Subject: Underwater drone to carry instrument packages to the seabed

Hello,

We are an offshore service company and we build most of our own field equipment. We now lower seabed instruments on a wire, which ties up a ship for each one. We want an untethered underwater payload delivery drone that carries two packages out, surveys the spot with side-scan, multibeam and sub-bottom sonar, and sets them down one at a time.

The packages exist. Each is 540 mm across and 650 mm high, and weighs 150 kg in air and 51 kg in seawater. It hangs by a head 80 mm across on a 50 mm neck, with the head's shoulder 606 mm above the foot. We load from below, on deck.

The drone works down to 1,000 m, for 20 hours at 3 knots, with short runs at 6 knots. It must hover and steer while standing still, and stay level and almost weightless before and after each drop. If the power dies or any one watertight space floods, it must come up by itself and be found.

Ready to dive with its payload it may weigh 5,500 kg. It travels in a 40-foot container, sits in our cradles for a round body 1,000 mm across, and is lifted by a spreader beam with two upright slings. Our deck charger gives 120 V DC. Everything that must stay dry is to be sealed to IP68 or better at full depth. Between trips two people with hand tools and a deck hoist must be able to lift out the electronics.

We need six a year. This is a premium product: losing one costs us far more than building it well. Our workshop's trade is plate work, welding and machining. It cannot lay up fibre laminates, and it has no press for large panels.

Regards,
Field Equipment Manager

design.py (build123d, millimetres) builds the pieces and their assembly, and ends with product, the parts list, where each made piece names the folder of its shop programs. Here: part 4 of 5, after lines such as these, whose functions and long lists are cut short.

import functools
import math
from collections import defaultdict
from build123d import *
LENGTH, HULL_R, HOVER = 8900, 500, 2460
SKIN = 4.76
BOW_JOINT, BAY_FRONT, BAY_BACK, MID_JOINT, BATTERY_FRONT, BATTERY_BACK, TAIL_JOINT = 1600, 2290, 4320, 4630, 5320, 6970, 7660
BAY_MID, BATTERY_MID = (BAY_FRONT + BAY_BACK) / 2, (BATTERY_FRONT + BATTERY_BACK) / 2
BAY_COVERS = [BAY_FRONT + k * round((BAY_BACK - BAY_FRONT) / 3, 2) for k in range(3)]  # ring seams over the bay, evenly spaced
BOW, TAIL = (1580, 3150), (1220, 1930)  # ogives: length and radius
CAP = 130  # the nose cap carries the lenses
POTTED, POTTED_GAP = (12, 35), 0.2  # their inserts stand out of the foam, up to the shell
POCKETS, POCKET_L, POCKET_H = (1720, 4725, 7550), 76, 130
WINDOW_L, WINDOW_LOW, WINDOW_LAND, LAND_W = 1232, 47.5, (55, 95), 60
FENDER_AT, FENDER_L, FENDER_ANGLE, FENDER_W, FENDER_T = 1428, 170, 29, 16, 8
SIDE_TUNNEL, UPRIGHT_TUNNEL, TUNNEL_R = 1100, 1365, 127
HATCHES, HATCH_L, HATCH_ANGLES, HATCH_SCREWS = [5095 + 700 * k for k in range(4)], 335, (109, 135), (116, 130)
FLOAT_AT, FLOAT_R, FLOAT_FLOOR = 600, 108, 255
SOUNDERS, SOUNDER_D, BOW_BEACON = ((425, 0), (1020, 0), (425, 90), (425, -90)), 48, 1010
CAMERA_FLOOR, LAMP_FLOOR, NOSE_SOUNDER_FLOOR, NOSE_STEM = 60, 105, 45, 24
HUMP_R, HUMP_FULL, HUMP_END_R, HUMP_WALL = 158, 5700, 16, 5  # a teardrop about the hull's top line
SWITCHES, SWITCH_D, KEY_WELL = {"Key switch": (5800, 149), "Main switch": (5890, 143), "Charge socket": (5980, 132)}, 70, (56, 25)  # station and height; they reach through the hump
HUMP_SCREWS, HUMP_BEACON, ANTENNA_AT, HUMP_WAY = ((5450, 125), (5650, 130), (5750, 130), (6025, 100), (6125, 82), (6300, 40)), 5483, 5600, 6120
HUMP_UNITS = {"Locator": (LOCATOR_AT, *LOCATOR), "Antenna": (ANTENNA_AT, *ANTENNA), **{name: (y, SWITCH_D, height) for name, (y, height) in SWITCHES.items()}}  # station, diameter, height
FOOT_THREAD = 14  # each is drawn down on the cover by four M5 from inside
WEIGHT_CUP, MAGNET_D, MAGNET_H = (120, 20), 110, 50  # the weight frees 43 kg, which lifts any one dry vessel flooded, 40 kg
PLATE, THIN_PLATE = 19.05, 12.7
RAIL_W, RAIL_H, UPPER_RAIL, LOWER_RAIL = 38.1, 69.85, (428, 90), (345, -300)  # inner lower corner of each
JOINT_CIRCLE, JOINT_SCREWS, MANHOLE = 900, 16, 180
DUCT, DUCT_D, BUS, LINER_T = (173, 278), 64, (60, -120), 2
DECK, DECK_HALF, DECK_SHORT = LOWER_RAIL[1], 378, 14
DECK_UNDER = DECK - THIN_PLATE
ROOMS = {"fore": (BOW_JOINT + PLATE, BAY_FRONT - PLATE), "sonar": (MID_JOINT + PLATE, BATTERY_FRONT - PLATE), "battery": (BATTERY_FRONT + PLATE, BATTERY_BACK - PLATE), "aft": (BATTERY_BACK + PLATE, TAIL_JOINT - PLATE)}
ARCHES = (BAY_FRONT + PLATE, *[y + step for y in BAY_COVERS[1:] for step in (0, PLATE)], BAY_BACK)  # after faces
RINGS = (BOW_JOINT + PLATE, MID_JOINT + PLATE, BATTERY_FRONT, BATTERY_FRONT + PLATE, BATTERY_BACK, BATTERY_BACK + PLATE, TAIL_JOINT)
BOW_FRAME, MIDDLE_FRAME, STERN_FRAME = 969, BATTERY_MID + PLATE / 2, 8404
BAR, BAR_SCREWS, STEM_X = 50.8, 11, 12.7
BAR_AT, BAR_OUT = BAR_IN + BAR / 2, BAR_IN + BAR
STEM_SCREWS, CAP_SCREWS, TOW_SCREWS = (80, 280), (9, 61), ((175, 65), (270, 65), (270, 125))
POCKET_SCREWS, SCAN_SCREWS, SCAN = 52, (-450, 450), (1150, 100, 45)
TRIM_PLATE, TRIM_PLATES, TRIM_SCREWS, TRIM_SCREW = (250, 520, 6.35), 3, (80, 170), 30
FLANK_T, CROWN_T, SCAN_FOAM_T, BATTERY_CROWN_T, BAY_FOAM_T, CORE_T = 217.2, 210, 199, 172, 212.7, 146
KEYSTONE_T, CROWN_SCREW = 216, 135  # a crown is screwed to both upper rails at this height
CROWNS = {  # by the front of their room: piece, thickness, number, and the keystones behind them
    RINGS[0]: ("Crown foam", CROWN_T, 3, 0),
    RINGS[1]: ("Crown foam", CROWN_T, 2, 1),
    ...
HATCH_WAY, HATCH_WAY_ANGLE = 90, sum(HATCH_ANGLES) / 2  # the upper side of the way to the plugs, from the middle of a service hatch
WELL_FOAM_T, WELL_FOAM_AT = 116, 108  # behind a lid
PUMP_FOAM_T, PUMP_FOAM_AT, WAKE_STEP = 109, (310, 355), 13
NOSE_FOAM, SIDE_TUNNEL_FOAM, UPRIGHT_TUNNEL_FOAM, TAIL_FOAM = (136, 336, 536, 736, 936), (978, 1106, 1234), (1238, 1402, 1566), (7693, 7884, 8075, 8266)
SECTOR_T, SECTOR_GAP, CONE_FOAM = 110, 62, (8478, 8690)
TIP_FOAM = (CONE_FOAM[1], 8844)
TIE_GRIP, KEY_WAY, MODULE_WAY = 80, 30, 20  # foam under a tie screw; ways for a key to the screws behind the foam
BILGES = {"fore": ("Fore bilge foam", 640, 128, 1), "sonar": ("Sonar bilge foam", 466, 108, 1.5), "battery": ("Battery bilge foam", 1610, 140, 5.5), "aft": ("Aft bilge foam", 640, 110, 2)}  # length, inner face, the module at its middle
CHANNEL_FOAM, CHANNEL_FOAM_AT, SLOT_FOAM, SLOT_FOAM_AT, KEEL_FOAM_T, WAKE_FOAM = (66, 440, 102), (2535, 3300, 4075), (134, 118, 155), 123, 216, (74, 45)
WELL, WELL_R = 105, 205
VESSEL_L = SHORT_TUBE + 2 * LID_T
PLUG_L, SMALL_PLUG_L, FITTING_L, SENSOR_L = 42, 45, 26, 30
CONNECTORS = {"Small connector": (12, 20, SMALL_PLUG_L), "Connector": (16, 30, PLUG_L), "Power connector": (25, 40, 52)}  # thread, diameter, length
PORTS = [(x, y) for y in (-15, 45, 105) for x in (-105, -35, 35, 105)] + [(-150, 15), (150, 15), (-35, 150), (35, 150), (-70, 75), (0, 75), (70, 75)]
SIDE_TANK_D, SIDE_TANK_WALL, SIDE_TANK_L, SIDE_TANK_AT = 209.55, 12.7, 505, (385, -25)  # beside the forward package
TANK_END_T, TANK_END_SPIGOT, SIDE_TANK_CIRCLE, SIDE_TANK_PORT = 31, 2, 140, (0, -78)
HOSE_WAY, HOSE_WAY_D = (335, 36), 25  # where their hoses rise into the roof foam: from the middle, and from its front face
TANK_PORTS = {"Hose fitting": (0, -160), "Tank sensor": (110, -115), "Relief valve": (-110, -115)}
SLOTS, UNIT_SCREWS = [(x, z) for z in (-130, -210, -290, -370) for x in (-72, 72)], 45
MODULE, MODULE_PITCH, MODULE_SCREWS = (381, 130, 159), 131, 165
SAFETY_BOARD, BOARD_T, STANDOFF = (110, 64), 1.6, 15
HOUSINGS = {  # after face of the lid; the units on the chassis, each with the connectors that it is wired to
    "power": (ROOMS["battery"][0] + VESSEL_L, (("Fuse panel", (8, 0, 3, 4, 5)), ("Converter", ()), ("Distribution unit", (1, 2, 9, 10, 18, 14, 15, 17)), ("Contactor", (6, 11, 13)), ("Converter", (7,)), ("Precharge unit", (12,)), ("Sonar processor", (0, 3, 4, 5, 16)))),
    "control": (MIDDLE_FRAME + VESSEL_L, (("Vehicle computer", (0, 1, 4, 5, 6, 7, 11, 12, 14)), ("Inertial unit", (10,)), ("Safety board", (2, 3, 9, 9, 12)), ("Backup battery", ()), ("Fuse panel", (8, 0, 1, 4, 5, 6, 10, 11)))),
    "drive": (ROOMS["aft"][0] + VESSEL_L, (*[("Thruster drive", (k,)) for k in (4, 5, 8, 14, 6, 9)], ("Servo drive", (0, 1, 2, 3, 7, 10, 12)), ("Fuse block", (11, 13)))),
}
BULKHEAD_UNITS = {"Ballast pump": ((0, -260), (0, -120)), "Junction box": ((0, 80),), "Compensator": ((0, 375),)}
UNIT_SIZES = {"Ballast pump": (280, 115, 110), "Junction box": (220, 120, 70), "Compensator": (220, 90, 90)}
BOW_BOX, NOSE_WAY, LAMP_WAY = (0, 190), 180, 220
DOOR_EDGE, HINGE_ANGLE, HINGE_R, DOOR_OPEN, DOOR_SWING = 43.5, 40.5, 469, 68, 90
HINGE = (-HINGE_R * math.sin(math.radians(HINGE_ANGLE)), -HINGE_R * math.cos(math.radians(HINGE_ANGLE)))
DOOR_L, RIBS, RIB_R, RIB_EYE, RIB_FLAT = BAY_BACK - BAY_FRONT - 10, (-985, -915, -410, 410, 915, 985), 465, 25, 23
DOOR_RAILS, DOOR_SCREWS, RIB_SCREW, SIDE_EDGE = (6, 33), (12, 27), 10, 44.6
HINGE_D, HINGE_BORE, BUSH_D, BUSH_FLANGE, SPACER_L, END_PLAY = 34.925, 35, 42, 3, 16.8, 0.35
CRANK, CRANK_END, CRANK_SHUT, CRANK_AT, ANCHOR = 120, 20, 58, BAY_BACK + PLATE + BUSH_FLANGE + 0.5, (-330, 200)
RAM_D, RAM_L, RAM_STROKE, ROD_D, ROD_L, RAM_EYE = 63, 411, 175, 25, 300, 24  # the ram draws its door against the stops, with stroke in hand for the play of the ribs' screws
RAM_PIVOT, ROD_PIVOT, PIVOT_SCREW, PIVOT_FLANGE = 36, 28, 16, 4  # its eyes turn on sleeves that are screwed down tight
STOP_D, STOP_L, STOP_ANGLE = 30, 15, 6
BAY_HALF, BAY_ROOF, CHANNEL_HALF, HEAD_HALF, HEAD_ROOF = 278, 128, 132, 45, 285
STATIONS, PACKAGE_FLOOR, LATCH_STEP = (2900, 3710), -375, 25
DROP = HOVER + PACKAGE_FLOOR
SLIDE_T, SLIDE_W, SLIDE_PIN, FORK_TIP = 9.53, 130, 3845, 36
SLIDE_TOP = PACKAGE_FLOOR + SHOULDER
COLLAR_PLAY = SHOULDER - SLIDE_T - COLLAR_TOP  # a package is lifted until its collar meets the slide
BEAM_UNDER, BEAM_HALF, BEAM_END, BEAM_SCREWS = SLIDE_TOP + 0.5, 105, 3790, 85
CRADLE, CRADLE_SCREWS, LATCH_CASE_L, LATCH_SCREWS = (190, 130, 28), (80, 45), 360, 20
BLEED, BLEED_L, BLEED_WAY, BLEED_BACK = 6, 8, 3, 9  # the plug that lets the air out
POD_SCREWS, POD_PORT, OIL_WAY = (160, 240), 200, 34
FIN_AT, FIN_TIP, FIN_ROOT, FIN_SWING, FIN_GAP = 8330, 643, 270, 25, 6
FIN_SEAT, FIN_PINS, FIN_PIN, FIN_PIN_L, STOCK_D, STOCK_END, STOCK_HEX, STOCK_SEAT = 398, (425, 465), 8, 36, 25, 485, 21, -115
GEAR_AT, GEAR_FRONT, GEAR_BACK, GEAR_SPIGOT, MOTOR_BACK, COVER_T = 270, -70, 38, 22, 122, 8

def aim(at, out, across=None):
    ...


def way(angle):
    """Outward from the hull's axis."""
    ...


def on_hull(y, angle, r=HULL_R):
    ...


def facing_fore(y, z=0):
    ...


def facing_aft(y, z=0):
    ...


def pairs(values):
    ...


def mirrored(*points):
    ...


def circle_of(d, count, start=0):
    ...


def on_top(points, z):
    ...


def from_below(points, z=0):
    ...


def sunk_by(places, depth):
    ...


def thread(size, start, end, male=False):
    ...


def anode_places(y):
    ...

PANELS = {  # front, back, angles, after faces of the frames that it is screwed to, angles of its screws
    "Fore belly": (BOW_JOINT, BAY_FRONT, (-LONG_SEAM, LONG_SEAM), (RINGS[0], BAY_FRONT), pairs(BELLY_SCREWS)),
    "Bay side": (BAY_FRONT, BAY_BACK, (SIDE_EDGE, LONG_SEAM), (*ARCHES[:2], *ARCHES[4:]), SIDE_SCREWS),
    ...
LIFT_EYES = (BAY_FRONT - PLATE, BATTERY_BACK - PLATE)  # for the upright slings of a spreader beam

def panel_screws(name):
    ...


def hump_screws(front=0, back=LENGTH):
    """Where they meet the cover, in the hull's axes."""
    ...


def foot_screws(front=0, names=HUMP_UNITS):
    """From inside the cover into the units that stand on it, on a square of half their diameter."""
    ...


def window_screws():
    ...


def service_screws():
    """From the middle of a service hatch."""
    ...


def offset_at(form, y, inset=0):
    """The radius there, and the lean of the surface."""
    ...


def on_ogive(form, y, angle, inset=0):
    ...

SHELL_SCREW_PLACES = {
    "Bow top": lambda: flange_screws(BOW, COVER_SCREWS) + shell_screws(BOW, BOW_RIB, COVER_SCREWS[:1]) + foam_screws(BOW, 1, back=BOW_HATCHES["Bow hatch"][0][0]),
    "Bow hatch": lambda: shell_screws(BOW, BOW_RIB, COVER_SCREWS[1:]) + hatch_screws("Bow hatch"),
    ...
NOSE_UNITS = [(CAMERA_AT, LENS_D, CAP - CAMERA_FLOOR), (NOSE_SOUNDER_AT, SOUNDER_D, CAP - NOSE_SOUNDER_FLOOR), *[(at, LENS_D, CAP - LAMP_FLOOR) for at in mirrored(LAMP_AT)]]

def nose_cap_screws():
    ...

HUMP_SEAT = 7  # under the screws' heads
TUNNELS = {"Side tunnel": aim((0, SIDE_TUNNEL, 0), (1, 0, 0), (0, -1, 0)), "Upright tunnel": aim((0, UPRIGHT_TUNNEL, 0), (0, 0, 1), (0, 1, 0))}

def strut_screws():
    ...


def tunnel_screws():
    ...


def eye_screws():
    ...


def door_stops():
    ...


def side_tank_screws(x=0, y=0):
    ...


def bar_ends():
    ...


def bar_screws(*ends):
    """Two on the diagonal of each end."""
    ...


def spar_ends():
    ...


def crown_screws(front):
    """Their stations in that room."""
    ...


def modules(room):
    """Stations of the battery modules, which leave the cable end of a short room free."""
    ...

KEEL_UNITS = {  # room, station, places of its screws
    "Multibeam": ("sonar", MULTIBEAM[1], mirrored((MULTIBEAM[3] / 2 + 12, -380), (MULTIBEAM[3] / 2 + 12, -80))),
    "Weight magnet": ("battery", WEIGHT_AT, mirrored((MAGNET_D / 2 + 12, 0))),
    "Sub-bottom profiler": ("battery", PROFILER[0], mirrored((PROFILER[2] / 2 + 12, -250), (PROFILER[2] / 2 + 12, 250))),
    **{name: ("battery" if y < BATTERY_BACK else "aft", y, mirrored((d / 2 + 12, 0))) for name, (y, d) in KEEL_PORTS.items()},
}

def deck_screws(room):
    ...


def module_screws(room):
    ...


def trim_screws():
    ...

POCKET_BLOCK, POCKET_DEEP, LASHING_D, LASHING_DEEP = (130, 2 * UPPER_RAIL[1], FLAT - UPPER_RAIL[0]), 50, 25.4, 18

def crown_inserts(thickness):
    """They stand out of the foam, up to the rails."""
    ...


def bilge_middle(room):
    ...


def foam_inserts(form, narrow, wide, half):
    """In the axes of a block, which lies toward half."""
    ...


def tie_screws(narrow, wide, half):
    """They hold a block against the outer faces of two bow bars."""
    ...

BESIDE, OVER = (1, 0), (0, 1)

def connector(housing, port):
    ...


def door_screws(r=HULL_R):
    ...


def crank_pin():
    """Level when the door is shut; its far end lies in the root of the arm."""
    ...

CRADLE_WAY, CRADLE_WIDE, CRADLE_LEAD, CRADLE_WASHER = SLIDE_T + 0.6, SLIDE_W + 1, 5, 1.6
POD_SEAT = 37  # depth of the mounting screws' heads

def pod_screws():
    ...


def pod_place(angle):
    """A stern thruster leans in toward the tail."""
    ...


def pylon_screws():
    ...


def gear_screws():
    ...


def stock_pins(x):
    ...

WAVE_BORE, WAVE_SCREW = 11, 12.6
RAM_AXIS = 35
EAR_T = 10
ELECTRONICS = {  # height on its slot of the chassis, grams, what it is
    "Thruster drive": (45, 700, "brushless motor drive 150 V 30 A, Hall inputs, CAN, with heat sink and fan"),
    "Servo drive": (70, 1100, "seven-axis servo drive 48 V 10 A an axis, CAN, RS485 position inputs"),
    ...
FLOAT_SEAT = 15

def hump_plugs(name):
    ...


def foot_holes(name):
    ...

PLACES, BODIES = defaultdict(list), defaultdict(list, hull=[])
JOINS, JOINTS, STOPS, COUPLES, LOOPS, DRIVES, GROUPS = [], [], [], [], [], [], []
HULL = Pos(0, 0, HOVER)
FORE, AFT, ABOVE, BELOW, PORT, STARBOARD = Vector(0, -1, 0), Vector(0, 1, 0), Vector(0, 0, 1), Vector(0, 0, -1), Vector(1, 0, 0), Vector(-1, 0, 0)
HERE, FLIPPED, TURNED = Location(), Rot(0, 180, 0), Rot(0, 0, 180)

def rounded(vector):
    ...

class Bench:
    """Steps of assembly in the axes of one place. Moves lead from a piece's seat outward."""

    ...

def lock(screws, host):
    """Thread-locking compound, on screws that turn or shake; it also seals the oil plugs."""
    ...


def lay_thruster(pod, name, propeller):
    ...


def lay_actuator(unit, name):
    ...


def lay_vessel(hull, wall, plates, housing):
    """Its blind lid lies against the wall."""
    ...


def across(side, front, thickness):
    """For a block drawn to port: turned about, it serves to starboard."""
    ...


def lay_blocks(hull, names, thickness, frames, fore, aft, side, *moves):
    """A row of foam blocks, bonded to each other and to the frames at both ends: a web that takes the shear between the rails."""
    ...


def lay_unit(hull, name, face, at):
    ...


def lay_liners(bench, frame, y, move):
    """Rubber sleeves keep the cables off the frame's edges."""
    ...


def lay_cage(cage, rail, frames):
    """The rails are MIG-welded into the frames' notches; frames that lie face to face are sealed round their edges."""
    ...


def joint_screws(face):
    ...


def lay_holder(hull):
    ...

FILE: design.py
def lay_door(hull, name, side, bulkheads):
    x, z = -side * HINGE[0], HINGE[1]
    for bulkhead, face in zip(bulkheads, (facing_aft(BAY_FRONT), facing_fore(BAY_BACK))):
        hull.put("Hinge bush", Pos(x, 0, z) * face, Plane(face).z_dir * 25, BELOW * 200, press=bulkhead)
        stop, = hull.drive("Door stop", [Pos(door_stops()[side < 0][0], 0, door_stops()[0][1]) * face], 20)
    leaf = hull.aside(Pos(x, BAY_MID, z) * Rot(0, -side * DOOR_OPEN, 0) * Pos(-x, 0, -z) * (TURNED if side > 0 else HERE), name)
    rail, other = (on_hull(0, a, RIB_R) * Pos(0, 0, PLATE) for a in DOOR_RAILS)
    first = leaf.put("Door rail", rail)
    ribs = [leaf.put("Door rib", facing_fore(y + PLATE / 2), way(DOOR_RAILS[0]) * 60, weld=first) for y in RIBS]
    leaf.put("Door rail", other, way(DOOR_RAILS[1]) * -60, weld=ribs)
    skin = leaf.put("Door skin", HERE, way(HINGE_ANGLE / 2) * 60, glue=ribs)
    leaf.screws(5, 16, door_screws(), sunk=True)
    hull.take("door", leaf, BELOW * 200)
    for y in (BAY_FRONT + BUSH_FLANGE + END_PLAY, BAY_BACK - BUSH_FLANGE - END_PLAY - SPACER_L):
        hull.put("Hinge spacer", Pos(x, 0, z) * facing_aft(y), way(side * -(HINGE_ANGLE + DOOR_OPEN)) * -200, body=name)
    axle = Pos(x, BAY_MID, z) * Rot(0, -side * DOOR_OPEN, 0)
    shaft = hull.put("Hinge shaft", axle, AFT * 2400, body=name)
    lock(hull.drive(f"Button screw M{RIB_SCREW}x16", [axle * p for p in on_top([(0, y) for y in RIBS], RIB_FLAT)], 21, name), shaft)
    lever = (facing_aft(CRANK_AT) if side > 0 else facing_fore(CRANK_AT + PLATE)) * Pos(*HINGE) * Rot(0, 0, CRANK_SHUT - DOOR_OPEN)
    crank = hull.put("Door crank", lever, AFT * 40, BELOW * 200, body=name)
    hull.put("Crank pin", lever * crank_pin() * Pos(0, 0, -2 * RIB_EYE), Plane(lever * crank_pin()).z_dir * -65, BELOW * 200, body=name, press=[crank, shaft])
    pin, anchor = (lever * Pos(CRANK, 0)).position, Vector(-side * ANCHOR[0], BAY_BACK + PLATE, ANCHOR[1])
    pin = Vector(pin.X, CRANK_AT + PLATE, pin.Z)
    along = Vector(pin.X - anchor.X, 0, pin.Z - anchor.Z).normalized()
    case, ram = hull.copy("Door actuator", aim(anchor, AFT, along), f"{name} actuator"), hull.copy("Door rod", aim(pin + AFT * 0.2, AFT, along), f"{name} rod")
    hull.step([case, ram], AFT * 60, ABOVE * 1000)
    hull.put("Ram sleeve", aim(anchor, AFT), AFT * 80, ABOVE * 400)
    lock(hull.screws(PIVOT_SCREW, 100, [aim(anchor + AFT * (2 * RAM_AXIS + PIVOT_FLANGE), AFT)]), bulkheads[1])
    hull.put("Rod sleeve", aim(pin, AFT), AFT * 35, BELOW * 200, body=name)
    lock(hull.screws(PIVOT_SCREW, 45, [aim(pin + AFT * (RAM_EYE + 1 + PIVOT_FLANGE), AFT)], body=name), crank)
    hull.hinge(name, (x, BAY_MID, z), AFT * -side, range=[-DOOR_OPEN, DOOR_SWING - DOOR_OPEN])
    STOPS.append({"joint": name, "at": -DOOR_OPEN, "between": [skin, stop]})
    hull.hinge(f"{name} actuator", anchor + AFT * RAM_AXIS, AFT, range=[-20, 20])
    reach = (pin - anchor).dot(along)
    JOINTS.append({"name": f"{name} rod", "type": "slide", "on": f"{name} actuator", "moves": f"{name} rod", "at": hull.point(*(anchor + AFT * RAM_AXIS + along * RAM_L)), "axis": hull.way(along), "range": [round(RAM_L + 50 - reach), round(RAM_L + 50 + RAM_STROKE - reach)]})
    LOOPS.append({"between": [f"{name} rod", name], "at": hull.point(*(pin + AFT * RAM_EYE / 2)), "axis": [0, 1, 0]})
    DRIVES.append({"joint": name, "by": [case, ram], "rated": 200, "peak": 200, "speed": 6, "brake": True})


def lay_bow_frame(hull):
    bow = hull.aside()
    bow.put("Bow frame", facing_fore(BOW_FRAME))
    stem = bow.aside()
    plates = [stem.put("Stem plate", aim((THIN_PLATE / 2, 0, 0), PORT, AFT))]
    stem.put("Tow eye", aim((-THIN_PLATE / 2, 0, 0), PORT, AFT), STARBOARD * 30)
    plates.append(stem.put("Stem plate", aim((-THIN_PLATE / 2, 0, 0), STARBOARD, AFT), STARBOARD * 30))
    stem.screws(10, 25, [aim((side * 1.5 * THIN_PLATE, y, z), PORT * side) for side, (y, z) in zip((1, -1, 1), TOW_SCREWS)], sunk=True)
    bow.take("stem", stem, FORE * 30)
    bow.screws(8, 35, [facing_aft(BOW_FRAME) * Pos(*at) for at in mirrored(*[(STEM_X, z) for z in pairs(STEM_SCREWS)])])
    bow.drive("Bow bar", [Pos(x, BOW_FRAME, z) for x, z in bar_ends()], 500)
    bow.screws(12, 45, [aim((x, BOW_FRAME - PLATE, z), FORE) for x, z in bar_screws(*bar_ends())], sunk=True)
    flange = bow.put("Bow flange", facing_fore(BOW_JOINT), AFT * 30)
    lay_liners(bow, flange, BOW_JOINT, AFT)
    bow.screws(12, 45, [aim((x, BOW_JOINT, z), AFT) for x, z in bar_screws(*bar_ends())], sunk=True)
    for name, place in TUNNELS.items():
        duct = bow.aside(place)
        duct.put(name)
        pod = duct.aside(Pos(0, 0, -POD_PORT))
        lay_thruster(pod, name.lower().replace("tunnel", "thruster"), "Left propeller")
        pod.put("Tunnel strut", Pos(0, 0, POD_PORT), FORE * 60)
        pod.screws(8, 90, sunk_by(pod_screws(), POD_SEAT))
        duct.take("tunnel thruster", pod, ABOVE * 750)
        duct.screws(5, 16, strut_screws(), sunk=True)
        bow.take("tunnel", duct, Plane(place).z_dir * 750)
        for seat in tunnel_screws():
            bow.put("Tunnel shim", place * seat, Plane(place).z_dir * math.copysign(2 * BAR, seat.position.Z))
        bow.screws(6, 60, [place * p for p in sunk_by(tunnel_screws(), TUNNEL_R - BAR_OUT)], sunk=True)
    hull.take("bow frame", bow, FORE * 50)
    seats = joint_screws(facing_fore(BOW_JOINT - PLATE))
    for half in (seats[:JOINT_SCREWS // 2], seats[JOINT_SCREWS // 2:]):  # from above and from below
        hull.screws(12, 35, half)
    return plates, flange


STERN = {"keel": 0, "starboard": 90, "top": 180, "port": 270}
FINS = {"lower starboard fin": 45, "upper starboard fin": 135, "upper port fin": 225, "lower port fin": 315}


def actuator_place(angle):
    return aim(way(angle) * GEAR_AT + AFT * FIN_AT, -way(angle), AFT.cross(way(angle)))


def pylon_place(angle):
    return Pos(0, STERN_FRAME, 0) * Rot(0, angle + 180, 0)


def lay_stern_frame(hull):
    stern = hull.aside()
    stern.put("Stern frame", facing_aft(STERN_FRAME - PLATE))
    spar = stern.put("Tail spar", facing_aft(TAIL_JOINT + PLATE), FORE * 30)
    stern.screws(8, 35, [facing_aft(STERN_FRAME) * Pos(*at) for at in spar_ends()], sunk=True)
    for name, angle in FINS.items():
        unit = stern.aside(actuator_place(angle))
        lay_actuator(unit, name)
        stern.take("fin actuator", unit, way(angle) * 300)
        stern.screws(8, 30, [actuator_place(angle) * p for p in sunk_by(gear_screws(), -PLATE)])
    for angle in STERN.values():
        stern.put("Pylon", pylon_place(angle), AFT * 50)
        stern.screws(8, 35, [pylon_place(angle) * p for p in sunk_by(pylon_screws(), -PLATE)])
    lay_unit(stern, "Junction box", facing_aft(STERN_FRAME), (0, 0))
    stern.put("Tail flange", facing_fore(TAIL_JOINT + PLATE), FORE * 30)
    stern.screws(8, 35, [facing_fore(TAIL_JOINT) * Pos(*at) for at in spar_ends()], sunk=True)
    hull.take("stern frame", stern, AFT * 50)
    hull.screws(12, 35, joint_screws(facing_aft(TAIL_JOINT + PLATE)))
    return spar


def lay_fittings(hull):
    for side in (1, -1):
        rail = side * (UPPER_RAIL[0] + RAIL_W / 2)
        for y in POCKETS:
            pocket = hull.aside(aim((side * UPPER_RAIL[0], y, 0), PORT * side, AFT * side))
            pocket.put("Lashing bar", aim((0, 0, POCKET_BLOCK[2] - LASHING_DEEP), (0, 1, 0)), AFT * 185, glue=pocket.put("Lashing pocket"))
            hull.take("lashing pocket", pocket, PORT * side * 100)
            hull.screws(12, 90, on_top([(rail, y + step) for step in pairs([POCKET_SCREWS])], UPPER_RAIL[1] + RAIL_H))
        hull.put("Side-scan array", Pos(side * UPPER_RAIL[0], BATTERY_MID, UPPER_RAIL[1]) * (HERE if side > 0 else TURNED), PORT * side * 100)
        hull.screws(8, 90, on_top([(rail, BATTERY_MID + step) for step in SCAN_SCREWS], UPPER_RAIL[1] + RAIL_H))


def lay_crowns(hull, front, well):
    """Keystones and well foam are bonded to the last crown, and lift off with it to bare the vessel."""
    name, thickness, count, keystones = CROWNS[front]
    for y in crown_screws(front):
        crown, place = hull.aside(), facing_fore(y + thickness / 2)
        block, seats = crown.put(name, place), [place * seat for seat in crown_inserts(thickness)]
        JOINS.extend([insert, block, "glue"] for insert in crown.drive("Potted insert", seats, POTTED[1] + 5))
        if y == crown_screws(front)[-1]:
            for k in range(1, keystones + 1):
                block = crown.put("Keystone foam", facing_fore(front + count * thickness + k * KEYSTONE_T), AFT * 50, glue=block)
            if well:
                crown.put("Well foam", facing_fore(front + VESSEL_L + WELL_FOAM_AT + WELL_FOAM_T), AFT * 150, glue=block)
        hull.take("crown", crown, ABOVE * 700)
        hull.screws(5, 50, sunk_by(seats, -POTTED_GAP - RAIL_W))


def lay_side_tank(hull, side):
    """It is welded up, and hangs on the arches behind it."""
    place = facing_fore(ARCHES[1] - PLATE) * Pos(side * SIDE_TANK_AT[0], SIDE_TANK_AT[1], TANK_END_T)
    tank, top = hull.aside(place), Pos(0, 0, SIDE_TANK_L)
    tube = tank.put("Side tank")
    tank.put("Side tank floor", Rot(0, 180, 0), BELOW * 20, weld=tube)
    tank.put("Side tank lid", top, ABOVE * 20, weld=tube)
    tank.drive("Hose fitting", [top * Pos(*SIDE_TANK_PORT, TANK_END_T)], 25)
    hull.take("side tank", tank, PORT * side * -SIDE_TANK_AT[0], BELOW * 800)
    lock(hull.screws(8, 50, [place * seat for seat in from_below(side_tank_screws(), -TANK_END_T - 2 * PLATE)], sunk=True), f"Side tank floor-{len(PLACES['Side tank floor'])}")


def lay_rooms(hull, frames):
    """From aft forward, so that each vessel is screwed fast from an empty room."""
    short, scan = ["Flank foam"] * 2, ["Scan foam"] * 4
    rooms = (  # with the number of plates that the vessel's screws pass
        (RINGS[5], RINGS[6], short + ["Pocket foam"], "drive", 2),
        (MIDDLE_FRAME, RINGS[4], scan, "control", 1),
        (RINGS[3], MIDDLE_FRAME, scan, "power", 2),
        (RINGS[1], RINGS[2], ["Pocket foam"] + short, None, 2),
        (RINGS[0], BAY_FRONT, ["Pocket foam"] + short, None, 1))
    for front, back, flanks, housing, plates in rooms:
        long = flanks is scan
        for side in (1, -1):
            lay_blocks(hull, flanks, SCAN_FOAM_T if long else FLANK_T, frames, front, back, side, PORT * side * -62, ABOVE * 900)
        lay_vessel(hull, facing_fore(ROOMS["fore"][1], WELL) if front < BAY_FRONT else facing_aft(front, WELL), plates, housing)
        for y in LIFT_EYES:
            if front < y < back:
                hull.put("Lifting eye", facing_fore(y), ABOVE * 250)
                hull.screws(12, 35, [facing_fore(y - PLATE) * Pos(*at) for at in eye_screws()], sunk=True)
        lay_crowns(hull, front, long)
    rails = [f"Fore rail-{k}" for k in (1, 3)]
    hull.put("Core foam", facing_fore(MID_JOINT - PLATE - 13), ABOVE * 1050, glue=rails)
    for side in (1, -1):
        hull.put("Pump foam", across(side, BAY_BACK + PLATE, PUMP_FOAM_T), PORT * side * 200, glue=frames[BAY_BACK + PLATE])
    for bay in zip(ARCHES[::2], ARCHES[1::2]):
        for side in (1, -1):
            if bay[0] == ARCHES[0]:
                lay_side_tank(hull, side)
            else:
                lay_blocks(hull, ["Bay side foam"] * 3, BAY_FOAM_T, frames, *bay, side, PORT * side * -225, BELOW * 800)
        roof = lay_blocks(hull, ["Bay roof foam"] * 3, BAY_FOAM_T, frames, *bay, 1, ABOVE * 500)
    outer = CHANNEL_HALF + 0.9 - CHANNEL_FOAM[0] / 2
    for y, lane_at, host in zip(CHANNEL_FOAM_AT, (outer / 3, outer, outer), ("Roof beam-1", "Roof beam-1", roof[1:])):  # beside the first pair, a key reaches the fore tank's screws
        for x in pairs([lane_at]):
            hull.put("Channel foam", Pos(x, y, BEAM_UNDER), BELOW * 900, glue=host)


def keel_place(name):
    return aim((0, KEEL_UNITS[name][1], DECK_UNDER), BELOW, STARBOARD)


def lay_deck(hull, room):
    front, back = ROOMS[room]
    place, tray = Pos(0, (front + back) / 2, DECK_UNDER), hull.aside()
    plate = tray.put(f"{room.capitalize()} deck", place)
    tray.drive("Battery module", [Pos(0, y, DECK) for y in modules(room)], 30)
    tray.screws(8, 25, [place * p for p in from_below(module_screws(room))], sunk=True)
    for name, (where, _, screws) in KEEL_UNITS.items():
        if where == room:
            unit = tray.put(name, keel_place(name), BELOW * 30)
            tray.screws(8, 20, [keel_place(name) * p for p in on_top(screws, EAR_T)])
            if name == "Weight magnet":  # it holds without current, and its depth switch lets it release only when deeper than 3 m, so nothing is armed by hand
                tray.put("Drop weight", keel_place(name) * Pos(0, 0, MAGNET_H), BELOW * 40, magnet=unit)
    if room == "fore":
        for k in range(TRIM_PLATES):
            tray.put("Trim plate", place * Pos(0, 0, -(k + 1) * TRIM_PLATE[2]), BELOW * 30)
        tray.screws(8, TRIM_SCREW, [place * p for p in from_below(trim_screws(), -TRIM_PLATES * TRIM_PLATE[2])])
    foam, length = BILGES[room][:2]
    for side in (1, -1):
        tray.put(foam, across(side, bilge_middle(room) - length / 2, length), BELOW * 200, glue=plate)
        if room != "battery":
            tray.put("Slot foam", Pos(side * SLOT_FOAM_AT, front + 3 + SLOT_FOAM[1] / 2 if room == "fore" else back - 3 - SLOT_FOAM[1] / 2, DECK), ABOVE * 200, glue=plate)
    hull.take("deck", tray, BELOW * 450)
    hull.screws(8, 25, [place * p for p in from_below(deck_screws(room))])


def lay_lands(bench, name, place, length, angles, host):
    """One behind the seam at each end of a window or hatch."""
    pane = bench.aside(place)
    for y in pairs([length / 2]):
        pane.put(name, Pos(0, y, 0), way(sum(angles) / 2) * -60, glue=host)
    bench.steps += pane.steps

def lay_panels(hull):
    for name, (front, back, *_) in PANELS.items():
        place = Pos(0, front, 0)
        copies_of = {"Bay side": ((place, STARBOARD), (Pos(0, back, 0) * TURNED, PORT)), "Bay cover": [(Pos(0, y, 0), ABOVE * 2.5) for y in BAY_COVERS[:2]]}
        if name in copies_of:
            for place, move in copies_of[name]:
                hull.put(name, place, move * 200)
                hull.screws(5, 16, [place * p for p in panel_screws(name)], sunk=True)
            continue
        if name == "Battery belly":
            belly, windows = hull.aside(), [Pos(0, BATTERY_MID, 0) * turned for turned in (HERE, TURNED)]
            belly.put("Port battery belly", place, PORT * 30, weld=belly.put("Starboard battery belly", place))
            for window, out in zip(windows, (STARBOARD, PORT)):
                lay_lands(belly, "Window land", window, WINDOW_L, WINDOW_LAND, belly.put("Scan window", window, out * 60))
            hull.take("battery belly", belly, BELOW * 700)
            hull.screws(5, 16, [window * p for window in windows for p in window_screws()], sunk=True)
        elif name in ("Sonar cover", "Aft cover"):
            cover = hull.aside()
            skin = cover.put(name, place)
            for hatch in (Pos(0, y, 0) * turned for y in HATCHES if front < y < back for turned in (HERE, TURNED)):
                lay_lands(cover, "Hatch land", hatch, HATCH_L, HATCH_SCREWS, skin)
            if name == "Aft cover":
                wells = {unit: cover.put(unit, Pos(0, y, HULL_R), ABOVE * 30) for unit, (y, *_) in HUMP_UNITS.items()}
                cover.screws(5, 16, foot_screws(), sunk=True)
            hull.take("cover", cover, ABOVE * 500)
        elif name == "Fore belly":
            belly = hull.aside()
            skin = belly.put(name, place)
            for k in range(1, 4):
                belly.put("Keel foam", facing_fore(ROOMS["fore"][0] + 2 + k * KEEL_FOAM_T), ABOVE * 100, glue=skin)
            hull.take("fore belly", belly, BELOW * 700)
        else:
            hull.put(name, place, BELOW * 700 if "belly" in name else ABOVE * 500)
        hull.screws(5, 16, [place * p for p in panel_screws(name)], sunk=True)
    for y in HATCHES:
        for side, turned in ((1, TURNED), (-1, HERE)):
            hull.put("Service hatch", Pos(0, y, 0) * turned, way(-side * HATCH_WAY_ANGLE) * 60)
            hull.screws(4, 10, [Pos(0, y, 0) * turned * p for p in service_screws()], sunk=True)
    for y in POCKETS:
        hull.drive("Anode", anode_places(y), 15)
    for name, (y, *_) in HUMP_UNITS.items():
        for kind, seat in hump_plugs(name):
            hull.drive(kind, [Pos(0, y, HULL_R) * seat], 30)
    humps = [hull.put(f"Hump {part}", HERE, ABOVE * 200) for part in ("front", "middle", "back")]
    hull.screws(4, 12, sunk_by(hump_screws(), -HUMP_SEAT))
    hull.put("Beacon", Pos(0, HUMP_BEACON, HULL_R + HUMP_R), ABOVE * 30, glue=humps[0])
    for name, (y, height) in SWITCHES.items():
        hull.put("Switch key" if "switch" in name else "Socket cap", Pos(0, y, HULL_R + height - KEY_WELL[1]), ABOVE * 40, press=wells[name])


def lay_stepped(hull, name, place, block, move, **joins):
    """A block with its inserts, which are potted to a template of the shell; block is its ogive, its two lengths and its half."""
    foam = hull.put(name, place, move, **joins)
    JOINS.extend([insert, foam, "glue"] for insert in hull.drive("Potted insert", [place * p for p in foam_inserts(*block)], POTTED[1] + 5))
    if not joins:
        seats = [place * p for p in tie_screws(*block[1:])]
        hull.drive("Washer", seats, 10)
        hull.screws(8, TIE_GRIP + 20, sunk_by(seats, -CRADLE_WASHER))


def lay_bow(hull, plates, flange):
    for side, plate, turned in zip((1, -1), plates, (HERE, TURNED)):
        for k, (front, back) in enumerate(zip(NOSE_FOAM, NOSE_FOAM[1:])):
            lay_stepped(hull, f"Nose foam {'ABCD'[k]}", facing_fore(back) * turned, (BOW, front, back, BESIDE), PORT * side * 500, glue=plate)
        for name, row, half, move in (("Side", SIDE_TUNNEL_FOAM, OVER, ABOVE), ("Upright", UPRIGHT_TUNNEL_FOAM, BESIDE, PORT)):  # screwed on, so that the tunnels can be taken out
            for k, (front, back) in enumerate(zip(row, row[1:])):
                lay_stepped(hull, f"{name} tunnel foam {'AB'[k]}", facing_fore(back) * turned, (BOW, front, back, half), move * side * 500)
    for side, turned in ((1, HERE), (-1, TURNED)):
        hull.put("Wake foam", facing_fore(BOW_JOINT - PLATE) * turned, FORE * WAKE_STEP, ABOVE * side * 500, glue=flange)
    shells = {}
    for name, move in (("Bow bottom", BELOW), ("Bow top", ABOVE), ("Bow hatch", ABOVE), ("Tunnel hatch", ABOVE)):
        shells[name] = hull.put(name, HERE, move * 550)
        hull.screws(5, 16, SHELL_SCREW_PLACES[name](), sunk=True)
    hull.put("Recovery float", HERE, ABOVE * 200)
    hull.screws(8, 30, on_top(mirrored((STEM_X, FLOAT_AT)), FLOAT_FLOOR + FLOAT_SEAT))
    for y, a in SOUNDERS:
        hull.put("Sounder", on_ogive(BOW, y, a), Plane(on_ogive(BOW, y, a)).z_dir * 30, glue=shells["Bow bottom"])
    hull.put("Beacon", on_ogive(BOW, BOW_BEACON, 180), Plane(on_ogive(BOW, BOW_BEACON, 180)).z_dir * 30, glue=shells["Bow hatch"])
    r, lean = offset_at(BOW, FENDER_AT)
    for side in (1, -1):
        flank = Pos(side * r, FENDER_AT, 0) * Rot(0, 0, -side * lean) * Pos(-side * r, 0, 0) * Rot(0, -side * 90, 0)
        for turned, shell in zip((HERE, TURNED)[::side], ("Bow bottom", "Bow top")):
            hull.put("Fender", flank * turned, PORT * side * 100, glue=shells[shell])
    nose = facing_fore(CAP)
    hull.put("Nose cap", nose, FORE * 30)
    hull.screws(8, 80, [nose * p for p in sunk_by(nose_cap_screws(), 9)])
    for name, (at, _, floor) in zip(("Nose camera", "Nose sounder", "Lamp", "Lamp"), NOSE_UNITS):
        hull.drive(name, [nose * Pos(*at, floor)], 100)


def lay_tail(hull, spar):
    for k, (front, back) in enumerate(zip(TAIL_FOAM, TAIL_FOAM[1:])):
        for turned, move in ((HERE, ABOVE), (TURNED, BELOW)):
            lay_stepped(hull, f"Tail foam {'ABC'[k]}", facing_aft(front) * turned, (TAIL, LENGTH - back, LENGTH - front, OVER), move * 550, glue=spar)
    for angle in STERN.values():
        hull.put("Sector foam", Rot(0, angle + 180, 0) * facing_aft(TAIL_FOAM[-1]), way(angle) * 450, glue=f"Tail foam C-{1 + (angle == 0)}")
    cone = hull.put("Cone foam", facing_aft(CONE_FOAM[0]), AFT * 150, glue=[f"Pylon-{k}" for k in (1, 3)])
    hull.put("Tip foam", facing_aft(TIP_FOAM[0]), AFT * 50, glue=cone)
    tail = Pos(0, LENGTH, 0) * TURNED
    for name, move in (("Tail bottom", BELOW), ("Tail top", ABOVE)):
        hull.put(name, tail, move * 550)
        hull.screws(5, 16, [tail * p for p in SHELL_SCREW_PLACES[name]()], sunk=True)
    for k, (name, angle) in enumerate(FINS.items(), 1):
        root = hull.aside(actuator_place(angle), name)
        stock = root.put("Fin stock", HERE, BELOW * 100)
        lock(root.screws(8, 80, from_below([(0, 0)], STOCK_SEAT)), f"Output shaft-{k}")
        hull.steps += root.steps
        fin = hull.put(f"{name.split()[0].capitalize()} fin", aim(AFT * FIN_AT, AFT.cross(way(angle)), AFT), way(angle) * 100, body=name)
        for seat in stock_pins(-FIN_PIN_L / 2):
            hull.put("Fin pin", actuator_place(angle) * seat, AFT.cross(way(angle)) * 50, body=name, press=[fin, stock])
    for name, angle in STERN.items():
        pod = hull.aside(pod_place(angle))
        lay_thruster(pod, f"{name} thruster", "Right propeller" if angle % 180 else "Left propeller")
        hull.take("stern thruster", pod, Plane(pod_place(angle)).y_dir * 150)
        hull.screws(8, 90, [pod_place(angle) * p for p in sunk_by(pod_screws(), POD_SEAT)])


PACKAGE = {  # finish, grams, material
    "Package anchor": ("#4b5450 paint", 116000, "concrete"),
    "Package sphere": ("#d8431c paint", 28000, "aluminium 6061-T6"),
    "Package cage": ("stainless steel", 3200, "stainless steel 316"),
    "Package collar": ("#2f5fa8 paint", 1000, "aluminium 6061-T6"),
    "Package head": ("black paint", 1800, "stainless steel 316"),
}


def lay_packages(hull):
    hull.step([hull.copy(name, Pos(0, STATIONS[0], -HOVER), "fore package") for name in PACKAGE], STARBOARD * 600)
    hull.step([hull.copy(name, Pos(0, STATIONS[1], PACKAGE_FLOOR), "aft package") for name in PACKAGE], BELOW * 1100, aside=dict.fromkeys(BODIES["latch"], [0, LATCH_STEP, 0]))
    for name, y, more in (("fore package", STATIONS[0], {"range": [-round(DROP + COLLAR_PLAY, 2), 0]}), ("aft package", STATIONS[1], {"range": [0, DROP], "after": {"latch": LATCH_STEP}, "holds_by": ["Latch slide-1", "Package head-2"]})):
        JOINTS.append({"name": name, "type": "slide", "on": "hull", "moves": name, "at": hull.point(0, y, SLIDE_TOP), "axis": [0, 0, -1], "comes_out": True, **more})
    STOPS.append({"joint": "fore package", "at": -round(DROP + COLLAR_PLAY, 2), "between": ["Package collar-1", "Latch slide-1"]})


def lay_out():
    hull = Bench()
    frames = lay_cage(hull, "Fore rail", {BAY_FRONT: "Bulkhead", BAY_BACK + PLATE: "Bulkhead", MID_JOINT: "Joint frame", **dict.fromkeys(ARCHES, "Bay arch")})
    lay_holder(hull)
    for name, side in (("starboard door", -1), ("port door", 1)):
        lay_door(hull, name, side, (frames[BAY_FRONT], frames[BAY_BACK + PLATE]))
    for name, spots in BULKHEAD_UNITS.items():
        for at in spots:
            lay_unit(hull, name, facing_aft(BAY_BACK + PLATE), at)
    lay_unit(hull, "Junction box", facing_aft(RINGS[0]), BOW_BOX)
    energy = hull.aside()
    frames |= lay_cage(energy, "Aft rail", {MIDDLE_FRAME: "Middle frame"})
    hull.take("energy section", energy, AFT * 50)
    hull.screws(12, 35, joint_screws(facing_fore(MID_JOINT - PLATE)))
    plates, flange = lay_bow_frame(hull)
    spar = lay_stern_frame(hull)
    lay_fittings(hull)
    lay_rooms(hull, frames)
    for room in ROOMS:
        lay_deck(hull, room)
    lay_panels(hull)
    lay_bow(hull, plates, flange)
    lay_tail(hull, spar)
    lay_packages(hull)
    return hull.steps


def copies(name, piece):
    return [place * piece for place in PLACES[name]]


# Pieces: material and finish of those that are made; name, mass and finish of those that are bought

SHEET, ALLOY, CASTING, STAINLESS, ACETAL = "aluminium 5052-H32", "aluminium 6061-T6", "aluminium A356", "stainless steel 316", "acetal (POM)"
WHITE, ORANGE, TEAL, BLUE, PALE_BLUE, RED, BLACK, GREY = (f"{colour} paint" for colour in ("#f0ebe4", "#ee6418", "#17918f", "#2a74bd", "#a9cde3", "#dd3a22", "#1b1c1e", "#8b8778"))
ANODISED, BLACK_ANODISED, YELLOW_FOAM = "grey anodised aluminium", "black anodised aluminium", "#e2c044 foam"
MADE = {
    (SHEET, WHITE): ("Fore belly", "Bay side", "Pump belly", "Sonar belly", "Port battery belly", "Starboard battery belly", "Aft belly", "Door skin"),
    (SHEET, ORANGE): ("Fore cover", "Bay cover", "Middle cover", "Sonar cover", "Aft cover", "Service hatch"),
    (SHEET, "aluminium"): ("Tunnel shim",),
    (SHEET, ANODISED): ("Hatch land", "Chassis"),
    (ALLOY, GREY): ("Ring frame", "Joint frame", "Middle frame", "Aft rail"),
    (ALLOY, BLACK): ("Bulkhead", "Bay arch", "Fore rail"),
    (ALLOY, ANODISED): ("Bow frame", "Stern frame", "Bow flange", "Tail flange", "Bow bar", "Stem plate", "Tail spar", "Fore deck", "Sonar deck", "Battery deck", "Aft deck",
                        "Short tube", "Power lid", "Blind lid", "Port lid", "Drive lid", "Tank lid", "Chassis angle", "Gear case", "Bearing spacer", "Motor case", "Motor cover"),
    (ALLOY, BLACK_ANODISED): ("Door rib", "Door rail", "Roof beam", "Lashing pocket", "Side tank", "Side tank floor", "Side tank lid"),
    (ALLOY, WHITE): ("Pod body", "Pod housing", "Pod cone", "Upright tunnel"),
    (ALLOY, BLUE): ("Side tunnel",),
    (STAINLESS, "stainless steel"): ("Lashing bar", "Door crank", "Ram sleeve", "Rod sleeve", "Latch slide", "Propeller shaft", "Output shaft", "Motor shaft", "Encoder rod", "Fin stock"),
    ("brass C360", "brass"): ("Magnet holder",),
    ("titanium grade 2", "titanium"): ("Tow eye", "Lifting eye"),
    ("titanium grade 5", "titanium"): ("Hinge shaft",),
    ("stainless steel 304", "stainless steel"): ("Compensator spring",),
    ("mild steel S235", GREY): ("Trim plate", "Drop weight"),
    (ACETAL, "white plastic"): ("Pod dome", "Hinge bush", "Hinge spacer"),
    (ACETAL, "black plastic"): ("Cradle",),
    (ACETAL, "#ee6418 plastic"): ("Nose cap", "Right hub cone"),
    (ACETAL, "#a9cde3 plastic"): ("Left hub cone",),
    ("ABS", WHITE): ("Bow bottom", "Tail top", "Tail bottom", "Scan window"),
    ("ABS", ORANGE): ("Bow top", "Bow hatch", "Tunnel hatch"),
    ("ABS", "white plastic"): ("Window land",),
    ("PA12", ORANGE): ("Hump front", "Hump middle", "Hump back"),
    (CASTING, ORANGE): ("Right propeller",),
    (CASTING, PALE_BLUE): ("Left propeller",),
    (CASTING, WHITE): ("Pylon", "Tunnel strut"),
    ("phenolic laminate", TEAL): ("Upper fin",),
    ("phenolic laminate", WHITE): ("Lower fin",),
    ("rubber EPDM", "black rubber"): ("Fender",),
    ("FR4", "green plastic"): ("Encoder board", "Safety board"),
    # All the foam is syntactic, as said with its sizes
    ("foam", "black foam"): ("Bay side foam", "Bay roof foam", "Channel foam"),
    ("foam", YELLOW_FOAM): ("Flank foam", "Pocket foam", "Scan foam", "Crown foam", "Battery crown foam", "Core foam", "Sector foam", "Cone foam", "Keel foam", "Slot foam", "Wake foam", *[name for name, *_ in BILGES.values()],
                            *[f"Nose foam {k}" for k in "ABCD"], *[f"{where} tunnel foam {k}" for where in ("Side", "Upright") for k in "AB"], *[f"Tail foam {k}" for k in "ABC"],
                            "Keystone foam", "Well foam", "Pump foam", "Tip foam"),
}
FOLDERS = {"Upper fin": "fin", "Lower fin": "fin", "Right hub cone": "hub_cone", "Left hub cone": "hub_cone"}


def unit(name, grams, finish="black plastic", material=ALLOY, **more):
    return {"bought": name, "grams": grams, "finish": finish, "material": material, **more}


def tapped(size, points, start, end):
    return [thread(size, (*at, start), (*at, end)) for at in points]


def stem(size, length):
    return [thread(size, (0, 0, 0), (0, 0, -length), male=True)]


def hump_threads(name):
    holes = [(seat, CONNECTORS[kind][0], CONNECTORS[kind][0] + 2) for kind, seat in hump_plugs(name)] + [(seat, 5, FOOT_THREAD) for seat in foot_holes(name)]
    return [thread(size, seat.position, (seat * Pos(0, 0, -depth)).position) for seat, size, depth in holes]


def bought():
    # They and the titanium eyes and shafts are bedded in jointing compound; the anodes guard some 2 m2 of bare steel and are renewed every 25 dives
    gear, servo, thruster = "strain wave reducer, cup component set 25, 100 to 1, 67 N m, 157 peak", "frameless oil-cooled motor 70 x 18, bore 40, 48 V 1.25 N m, 3.75 peak, Hall sensors", "frameless oil-cooled motor 100 x 68, bore 30, 120 V 11 N m, 22 peak, Hall sensors"
    door, latch = (f"oil-compensated subsea linear actuator 48 V, {newtons} N, stroke {stroke}, self-locking screw, absolute position sensor, end switches" for newtons, stroke in ((3000, RAM_STROKE), (2000, 50)))
    door += ", bushed eyes, static load 12 kN"
    standards = {"Cap": "ISO4762", "Countersunk": "ISO10642", "Button": "ISO7380"}
    screws = {name: {"bought": f"{standards[name.split()[0]]} {name.split()[-1]}"} for name in PLACES if " screw M" in name}
    bearings = {f"{name} bearing {ring} ring": {"bought": f"BEARING {number}"} for name, number in (("Pod", 6204), ("Input", 6002)) for ring in ("inner", "outer")}
    boxes = {name: unit(text, grams, "dark grey paint", "ABS" if "battery" in name else ALLOY, threads=tapped(3, mirrored((UNIT_SCREWS, 0)), 0, 8)) for name, (_, grams, text) in ELECTRONICS.items()}
    package = {name: unit("seabed instrument package, 150 kg", grams, finish, material, prop=True) for name, (finish, grams, material) in PACKAGE.items()}
    return screws | bearings | boxes | package | {
        "Oil plug": unit("oil filling plug M12 x 12 with ball check valve, A4", 7, "stainless steel", STAINLESS, threads=stem(12, 12)),
        "Bleed plug": unit("bleed plug M6 x 8 with hexagon socket, A4", 1, "stainless steel", STAINLESS, threads=stem(BLEED, BLEED_L)),
        "Potted insert": unit("potting insert M5, 12 x 35, A4", 28, "stainless steel", STAINLESS, threads=tapped(5, [(0, 0)], 0, -14)),
        "Door stop": unit("rubber buffer 30 x 15 with M8 stud", 25, "black rubber", "rubber EPDM", threads=stem(8, STOP_L)),
        "Set screw": {"bought": "ISO4026 M4x6"},
        "Latch pin": unit("grooved pin ISO 8740 12 x 30, A4", 26, "stainless steel", STAINLESS),
        "Crank pin": unit("dowel pin 12 m6 x 50, titanium grade 5", 25, "titanium", "titanium grade 5"),
        "Fin pin": unit("grooved pin ISO 8740 8 x 36, A4", 14, "stainless steel", STAINLESS),
        "Spigot O-ring": {"bought": "ORING 95x3"},
        "Lid O-ring": {"bought": "ORING 350x5"},
        "Encoder magnet": unit("diametrically magnetised disc magnet 6 x 3, NdFeB N35H", 0.6, "nickel", "NdFeB"),
        "Rod bush": unit("sintered bronze bush 4 x 8 x 6", 1.5, "bronze", "sintered bronze"),
        "Standoff": unit("hexagon standoff M3 x 15, tapped through", 2, "brass", "brass C360", threads=tapped(3, [(0, 0)], 0, STANDOFF)),
        "Propeller key": unit("parallel key DIN6885 A 6 x 6 x 45", 12, "stainless steel", STAINLESS),
        "Circlip": unit("shaft circlip DIN 471 40 x 1.75, groove 37.5 x 1.85", 6, "blackened steel", "spring steel", flexible=True),
        "Small circlip": unit("shaft circlip DIN 471 15 x 1, groove 14.3 x 1.1", 1, "blackened steel", "spring steel", flexible=True),
        "Washer": {"bought": "ISO7089 M8"},
        "Keeper washer": unit("large washer ISO7093 M4, 12 x 1", 1, "stainless steel", STAINLESS),
        "Bearing shim": unit("shim ring 37 x 47 x 0.5, DIN 988", 3, "bright steel", "spring steel"),
        "Thrust ring": unit("shim ring 18 x 25 x 1, DIN 988, A4", 2, "stainless steel", STAINLESS),
        "Duct liner": unit("rubber sleeve 60 x 64 x 19", 9, "black rubber", "rubber EPDM"),
        "Pod seal": unit("rotary shaft seal 20 x 35 x 7, type A, nbr", 8, "black rubber", "rubber NBR"),
        "Output seal": unit("rotary shaft seal 40 x 62 x 7, type A, nbr", 21, "black rubber", "rubber NBR"),
        "Diaphragm": unit("rolling diaphragm 84 x 74 x 60 with bonded piston, nbr", 50, "black rubber", "rubber NBR"),
        "Output bearing inner ring": unit("deep groove ball bearing 6008, 40 x 68 x 15", 70, "bright steel", "bearing steel"),
        "Output bearing outer ring": unit("deep groove ball bearing 6008, 40 x 68 x 15", 120, "bright steel", "bearing steel"),
        "Circular spline": unit(gear, 210, "grey steel", "cast iron"),
        "Flexspline": unit(gear, 84, "bright steel", "alloy steel"),
        "Wave generator": unit(gear, 126, "bright steel", "bearing steel", threads=[thread(4, (WAVE_BORE / 2, 0, WAVE_SCREW), (12.5, 0, WAVE_SCREW))]),
        "Servo stator": unit(servo, 273, "copper", "electrical steel"),
        "Servo rotor": unit(servo, 112, "bright steel", "mild steel S235"),
        "Thruster stator": unit(thruster, 2300, "copper", "electrical steel"),
        "Thruster rotor": unit(thruster, 1150, "bright steel", "mild steel S235"),
        "Door actuator": unit(door, 4200, BLACK_ANODISED),
        "Door rod": unit(door, 1100, "stainless steel", STAINLESS),
        "Latch actuator": unit(latch, 3800, BLACK_ANODISED, threads=tapped(8, mirrored((LATCH_SCREWS, 0)), 0, 20)),
        "Latch rod": unit(latch, 1000, "stainless steel", STAINLESS),
        "Battery module": unit("pressure-tolerant lithium-ion battery 120 V 1.5 kWh with fuse, protection, thermistor, output switch and wet-mate posts", 14300, "dark grey plastic", "ABS", threads=tapped(8, mirrored((MODULE_SCREWS, 0)), 0, 16)),
        "Ballast pump": unit("seawater ballast pump 120 V 750 W, 110 bar, with drive and valves", 11000, "stainless steel", STAINLESS),
        "Junction box": unit("oil-filled subsea junction box 150 V 100 A, with bleed screw", 3200, BLACK_ANODISED),
        "Compensator": unit("oil compensator 0.8 litre, 0.5 bar, with filling and relief valves", 2400, "black plastic", ACETAL),
        "Power connector": unit("subsea bulkhead connector M25 x 1.5 with moulded plug, one contact, 600 V 150 A", 320, "black rubber", STAINLESS, threads=stem(25, 25)),
        "Connector": unit("subsea bulkhead connector M16 with moulded plug, 300 V, 25 A a power contact", 140, "black rubber", STAINLESS, threads=stem(16, 16)),
        "Small connector": unit("subsea bulkhead connector M12 with moulded plug, 300 V 30 A", 60, "black rubber", STAINLESS, threads=stem(12, 12)),
        "Hose fitting": unit("hose fitting M16 with O-ring, 160 bar", 90, "stainless steel", STAINLESS, threads=stem(16, 16)),
        "Vent plug": unit("vent and relief valve M16 with bleed screw, opens outward at 0.5 bar", 55, "stainless steel", STAINLESS, threads=stem(16, 16)),
        "Relief valve": unit("seawater relief valve M16, opens outward at 10 bar, 10 litres a minute", 90, "stainless steel", STAINLESS, threads=stem(16, 16)),
        "Tank sensor": unit("subsea pressure sensor M16, 0 to 10 bar, 24 V 0.5 W", 120, "stainless steel", STAINLESS, threads=stem(16, 16)),
        "Blanking plug": unit("blanking plug M16 with O-ring, 160 bar", 45, "stainless steel", STAINLESS, threads=stem(16, 16)),
        "Leak probe": unit("leak sensor with two electrodes, 5 V", 3, "white plastic", "PC"),
        "Oil fitting": unit("self-sealing hose coupling M8 with O-ring, for 6 mm hose", 16, "stainless steel", STAINLESS, threads=stem(8, 8)),
        "Multibeam": unit("multibeam echosounder 24 V 60 W", 32000, RED),
        "Sub-bottom profiler": unit("sub-bottom profiler 24 V 40 W", 36000, "white plastic"),
        "Side-scan array": unit("side-scan sonar array 24 V 15 W", 10500, threads=tapped(8, [(RAIL_W / 2, y) for y in SCAN_SCREWS], 0, -24)),
        "Weight magnet": unit("subsea drop-weight release, permanent magnet 2000 N with cancelling coil, standby cell and depth switch, lets go when its 24 V 2 W line dies", 3400, "grey steel", "mild steel S235"),
        "Bottom camera": unit("subsea still camera 24 V 10 W", 3800),
        "Strobe": unit("subsea strobe 24 V 30 W", 3500),
        "Doppler log": unit("Doppler log with pressure and sound-speed sensors 24 V 10 W", 6500, RED),
        "Acoustic modem": unit("acoustic modem and transponder 24 V 40 W, with its own standby battery", 4900, GREY),
        "Nose camera": unit("subsea camera 24 V 6 W", 550, threads=stem(12, NOSE_STEM)),
        "Lamp": unit("subsea LED lamp 24 V 40 W", 550, threads=stem(12, NOSE_STEM)),
        "Nose sounder": unit("forward echosounder 24 V 3 W", 150, RED, threads=stem(12, NOSE_STEM)),
        "Sounder": unit("through-hull echosounder 24 V 3 W", 120, RED),
        "Beacon": unit("self-contained subsea flasher with pressure switch and a cell for seven days under its screw cap", 190, "#1c2a66 plastic", "PC"),
        "Locator": unit("self-contained subsea satellite and VHF locator with pressure switch and cells for thirty days", 450, "white plastic", "PC", threads=hump_threads("Locator")),
        "Antenna": unit("potted satellite, VHF and wireless antenna 24 V 8 W", 1300, "white plastic", "PC", threads=hump_threads("Antenna")),
        "Key switch": unit("subsea magnetic key switch 24 V 2 A", 700, "black plastic", "PC", threads=hump_threads("Key switch")),
        "Main switch": unit("subsea magnetic key switch 24 V 2 A", 680, "black plastic", "PC", threads=hump_threads("Main switch")),
        "Switch key": unit("magnet key in a push-in rubber plug", 60, "red rubber", "rubber EPDM"),
        "Charge socket": unit("subsea charging socket 150 V 60 A with pilot and Ethernet contacts", 900, "black plastic", "PC", threads=hump_threads("Charge socket")),
        "Socket cap": unit("sealing cap for a subsea socket", 35, "black rubber", "rubber EPDM"),
        "Recovery float": unit("recovery canister with 20 m of floating line under a pull-off lid", 2600, ORANGE, "HDPE"),
        "Anode": unit("zinc button anode 40 with M4 stud", 32, "zinc", "zinc", threads=stem(4, SKIN)),
    }


def pieces():
    return {name: {"folder": FOLDERS.get(name, name.lower().replace(" ", "_")), "material": material, "finish": finish} for (material, finish), names in MADE.items() for name in names} | bought()


# Cables and hoses, in the hull's axes

BEND, TURN = 3.6, 44  # a bend's radius in diameters; from a plug's tip to the cable's run across the lid
PHASES = ((-1.04, "red plastic"), (0, "yellow plastic"), (1.04, "blue plastic"))  # a motor's three leads, side by side, in diameters
HALL, HALL_D, HALL_ASIDE = (2.08, "grey plastic"), 2, 3  # the five-core lead of its Hall sensors: next in the row in a fin actuator, beside the row in a pod
PAIR_D, PAIR_ASIDE = 4, 8  # the long deck's pilot pair, beside its black lead
MAIN_SWITCH_PORT = 17
POWER, SIGNAL = -1, 1  # the starboard and the port duct
LANES = circle_of(44, 10, 45) + circle_of(15, 2, 45)
BOX_HALF = UNIT_SIZES["Junction box"][0] / 2
FOAM_SLIT = MIDDLE_FRAME - PLATE - 10  # the gap between the crown and the middle frame
NOSE_SLIT, BOW_SLIT, FLANGE_SLIT = NOSE_FOAM[-1] + 7, BOW_FRAME + 4.5, UPRIGHT_TUNNEL_FOAM[-1] + 7


def cable(d, *corners, at=HULL, finish="black rubber", last="hull", bend=BEND):
    points = [(at * Pos(*corner)).position for corner in corners]
    ways = [(b - a).normalized() for a, b in zip(points, points[1:])]
    through = [(points[0], ways[0])]
    for corner, before, after in zip(points[1:], ways, ways[1:]):
        reach = max(bend * d * math.tan(math.radians(before.get_angle(after)) / 2), d / 2)
        through += [(corner - before * reach, before), (corner + after * reach, after)]
    return {"d": d, "finish": finish, "through": [["hull", rounded(p), rounded(heading)] for p, heading in through] + [[last, rounded(points[-1]), rounded(ways[-1])]]}


def lane(side, k, y):
    return side * (DUCT[0] + LANES[k][0]), y, DUCT[1] + LANES[k][1]


def ducted(d, side, k, start, end, **more):
    """Both ends are listed from their terminal toward the duct."""
    return cable(d, *start, lane(side, k, start[-1][1]), lane(side, k, end[-1][1]), *end[::-1], **more)


def plug(housing, k, turn=TURN, aside=0):
    (x, z), face = PORTS[k], HOUSINGS[housing][0]
    return [(aside - x, face + reach, WELL + z) for reach in (CONNECTORS[connector(housing, k)][2], PLUG_L + turn)]


def side_plug(housing, k):
    """From the outermost ports a cable leans inward before it rises."""
    tip, corner = plug(housing, k)
    return [tip, corner, (0.8 * corner[0], corner[1], corner[2] + 95)]


def bow_box(side, k, depth):
    """Where the run from that lane meets the box's side."""
    x, y, z = lane(side, k, RINGS[0] + depth)
    return [(side * BOX_HALF, y, z - abs(x) + BOX_HALF)]


def bay_box(x, depth):
    top, y = BULKHEAD_UNITS["Junction box"][0][1] + UNIT_SIZES["Junction box"][1] / 2, BAY_BACK + PLATE + depth
    return [(x, y, top), (x, y, top + 45)]


def battery_cables():
    """A deck's modules are linked on the bench. Its own leads are plugged on, dead, while it stands on the jack.
    A short deck's black lead carries the pilot pair; the long deck has a third lead for it, from the main switch's plug."""
    z, tap_at = BUS[1], modules("battery")[4]
    for x, finish, pole, lanes in ((BUS[0], "red rubber", 1, (9, 2, 7)), (-BUS[0], "black rubber", 2, (4, 1, 5))):
        for posts in map(modules, ROOMS):
            for y, onward in zip(posts, posts[1:]):
                yield cable(13.6, (x, y, z), (x, onward, z), finish=finish)
        tip, corner = plug("power", pole)
        yield cable(9, tip, corner, (x, corner[1], 0), (x, tap_at, z + 40), (x, tap_at, z + 14), finish=finish)
        for (y, reach, port), k in zip(((modules("fore")[0], -103, 9), (modules("sonar")[-1], 103, 18), (modules("aft")[-1], 145, 10)), lanes):  # 20 A in 6 mm2
            rise = [(x / 2 - 80, y + reach, 180)] if port != 10 else [(x / 10 - 70, y + reach, 20), (x / 10 - 70, y + reach, 180)]
            yield ducted(6, POWER, k, [(x, y, z), (x, y + reach, z), *rise], plug("power", port, aside=math.copysign(3, x)), finish=finish)
    (tip, corner), x = plug("power", MAIN_SWITCH_PORT, aside=-PAIR_ASIDE), PAIR_ASIDE - BUS[0]
    yield cable(PAIR_D, tip, corner, (corner[0], corner[1], WELL), (x, corner[1], 0), (x, tap_at, z + 40), (x, tap_at, z + 14))


def trunk_cables():
    yield ducted(9, POWER, 0, plug("power", 11), plug("drive", 11), finish="red rubber")
    yield ducted(9, POWER, 9, side_plug("power", 13), side_plug("drive", 13))
    yield ducted(10, POWER, 6, plug("power", 7, 37), plug("drive", 7))
    yield ducted(12, POWER, 5, plug("power", 6), bay_box(-85, 45))
    yield ducted(10, POWER, 10, plug("drive", 10), bay_box(-55, 25))
    yield ducted(10, SIGNAL, 0, plug("power", 8), plug("control", 8))
    yield ducted(8, SIGNAL, 8, plug("power", 16), plug("control", 14))
    yield ducted(8, SIGNAL, 7, plug("control", 9), side_plug("power", 12))
    yield ducted(8, SIGNAL, 4, side_plug("control", 12), side_plug("drive", 12))
    yield ducted(8, SIGNAL, 10, plug("control", 4), bay_box(70, 35))
    yield ducted(10, SIGNAL, 11, plug("control", 5), bow_box(SIGNAL, 11, 50))


def bay_cables():
    face, (_, box), (lower, upper) = BAY_BACK + PLATE, BULKHEAD_UNITS["Junction box"][0], (z for _, z in BULKHEAD_UNITS["Ballast pump"])
    level, end, y = SLIDE_TOP - SLIDE_T / 2, UNIT_SIZES["Ballast pump"][0] / 2, face + 95
    yield cable(8, (0, BAY_BACK, level), (0, face + 35, level), bay_box(0, 35)[0])
    for side, name in ((-1, "starboard door"), (1, "port door")):
        axis = face + RAM_AXIS
        yield cable(8, (side * BOX_HALF, axis, box + 25), (side * 170, axis, box + 25), (side * 205, axis, box - 30), (side * (-ANCHOR[0] - 73), axis, box - 42), last=f"{name} actuator")
    for x, z in ((-40, upper), (40, lower)):
        corners = [(x, face + 35, upper + UNIT_SIZES["Ballast pump"][1] / 2)] if z == upper else [(x, face + 35, -25), (x, y + 8, -25), (-end - 45, y + 8, -50), (-end - 45, y, z), (-end, y - 15, z)]
        yield cable(8, (x, face + 35, box - UNIT_SIZES["Junction box"][1] / 2), *corners)
    fore, aft, low = ROOMS["fore"][1] - VESSEL_L - FITTING_L, ROOMS["sonar"][0] + VESSEL_L + FITTING_L, WELL + TANK_PORTS["Hose fitting"][1]
    hose = {"finish": "#2a74bd rubber"}  # wire-spiral hose, which bears the sea's pressure from outside too
    yield ducted(14, SIGNAL, 5, [(end, y - 20, upper), (end + 55, y - 10, upper), (end + 55, y - 10, 150)], [(0, fore, low), (0, fore - 53, low), (150, fore - 53, 90), (155, fore - 40, 195)], **hose)
    yield ducted(14, SIGNAL, 5, [(end, y - 15, lower), (end + 75, y, lower), (end + 75, y, 130), (end + 55, y - 35, 185)], [(0, aft, low), (0, aft + 55, low), (120, aft + 55, 180)], **hose)
    tip, (x, z, _), rise = ARCHES[1] - PLATE - SIDE_TANK_L - 2 * TANK_END_T - FITTING_L, Vector(SIDE_TANK_AT) + Vector(SIDE_TANK_PORT), ARCHES[0] + HOSE_WAY[1]
    for side in (1, -1):
        pump = [(side * end, y - 15, upper + 30), (side * (end + 36), y - 10, upper + 30), (side * (end + 36), y - 10, 150)]
        yield ducted(10, side, 6, pump, [(side * x, tip, z), (side * x, tip - 37, z), (side * (HOSE_WAY[0] + 25), rise, UPPER_RAIL[1] - 30)], **hose)
    (x, z), proud = TANK_PORTS["Tank sensor"], SENSOR_L - FITTING_L
    for side, k, tip, out in ((SIGNAL, 8, fore - proud, -26), (POWER, 7, aft + proud, 26)):
        yield ducted(6, side, k, [(side * x, tip, WELL + z), (side * x, tip + out, WELL + z), (side * 150, tip + out, 90), (side * 150, tip + out, 210)], bay_box(side * 98, 18))
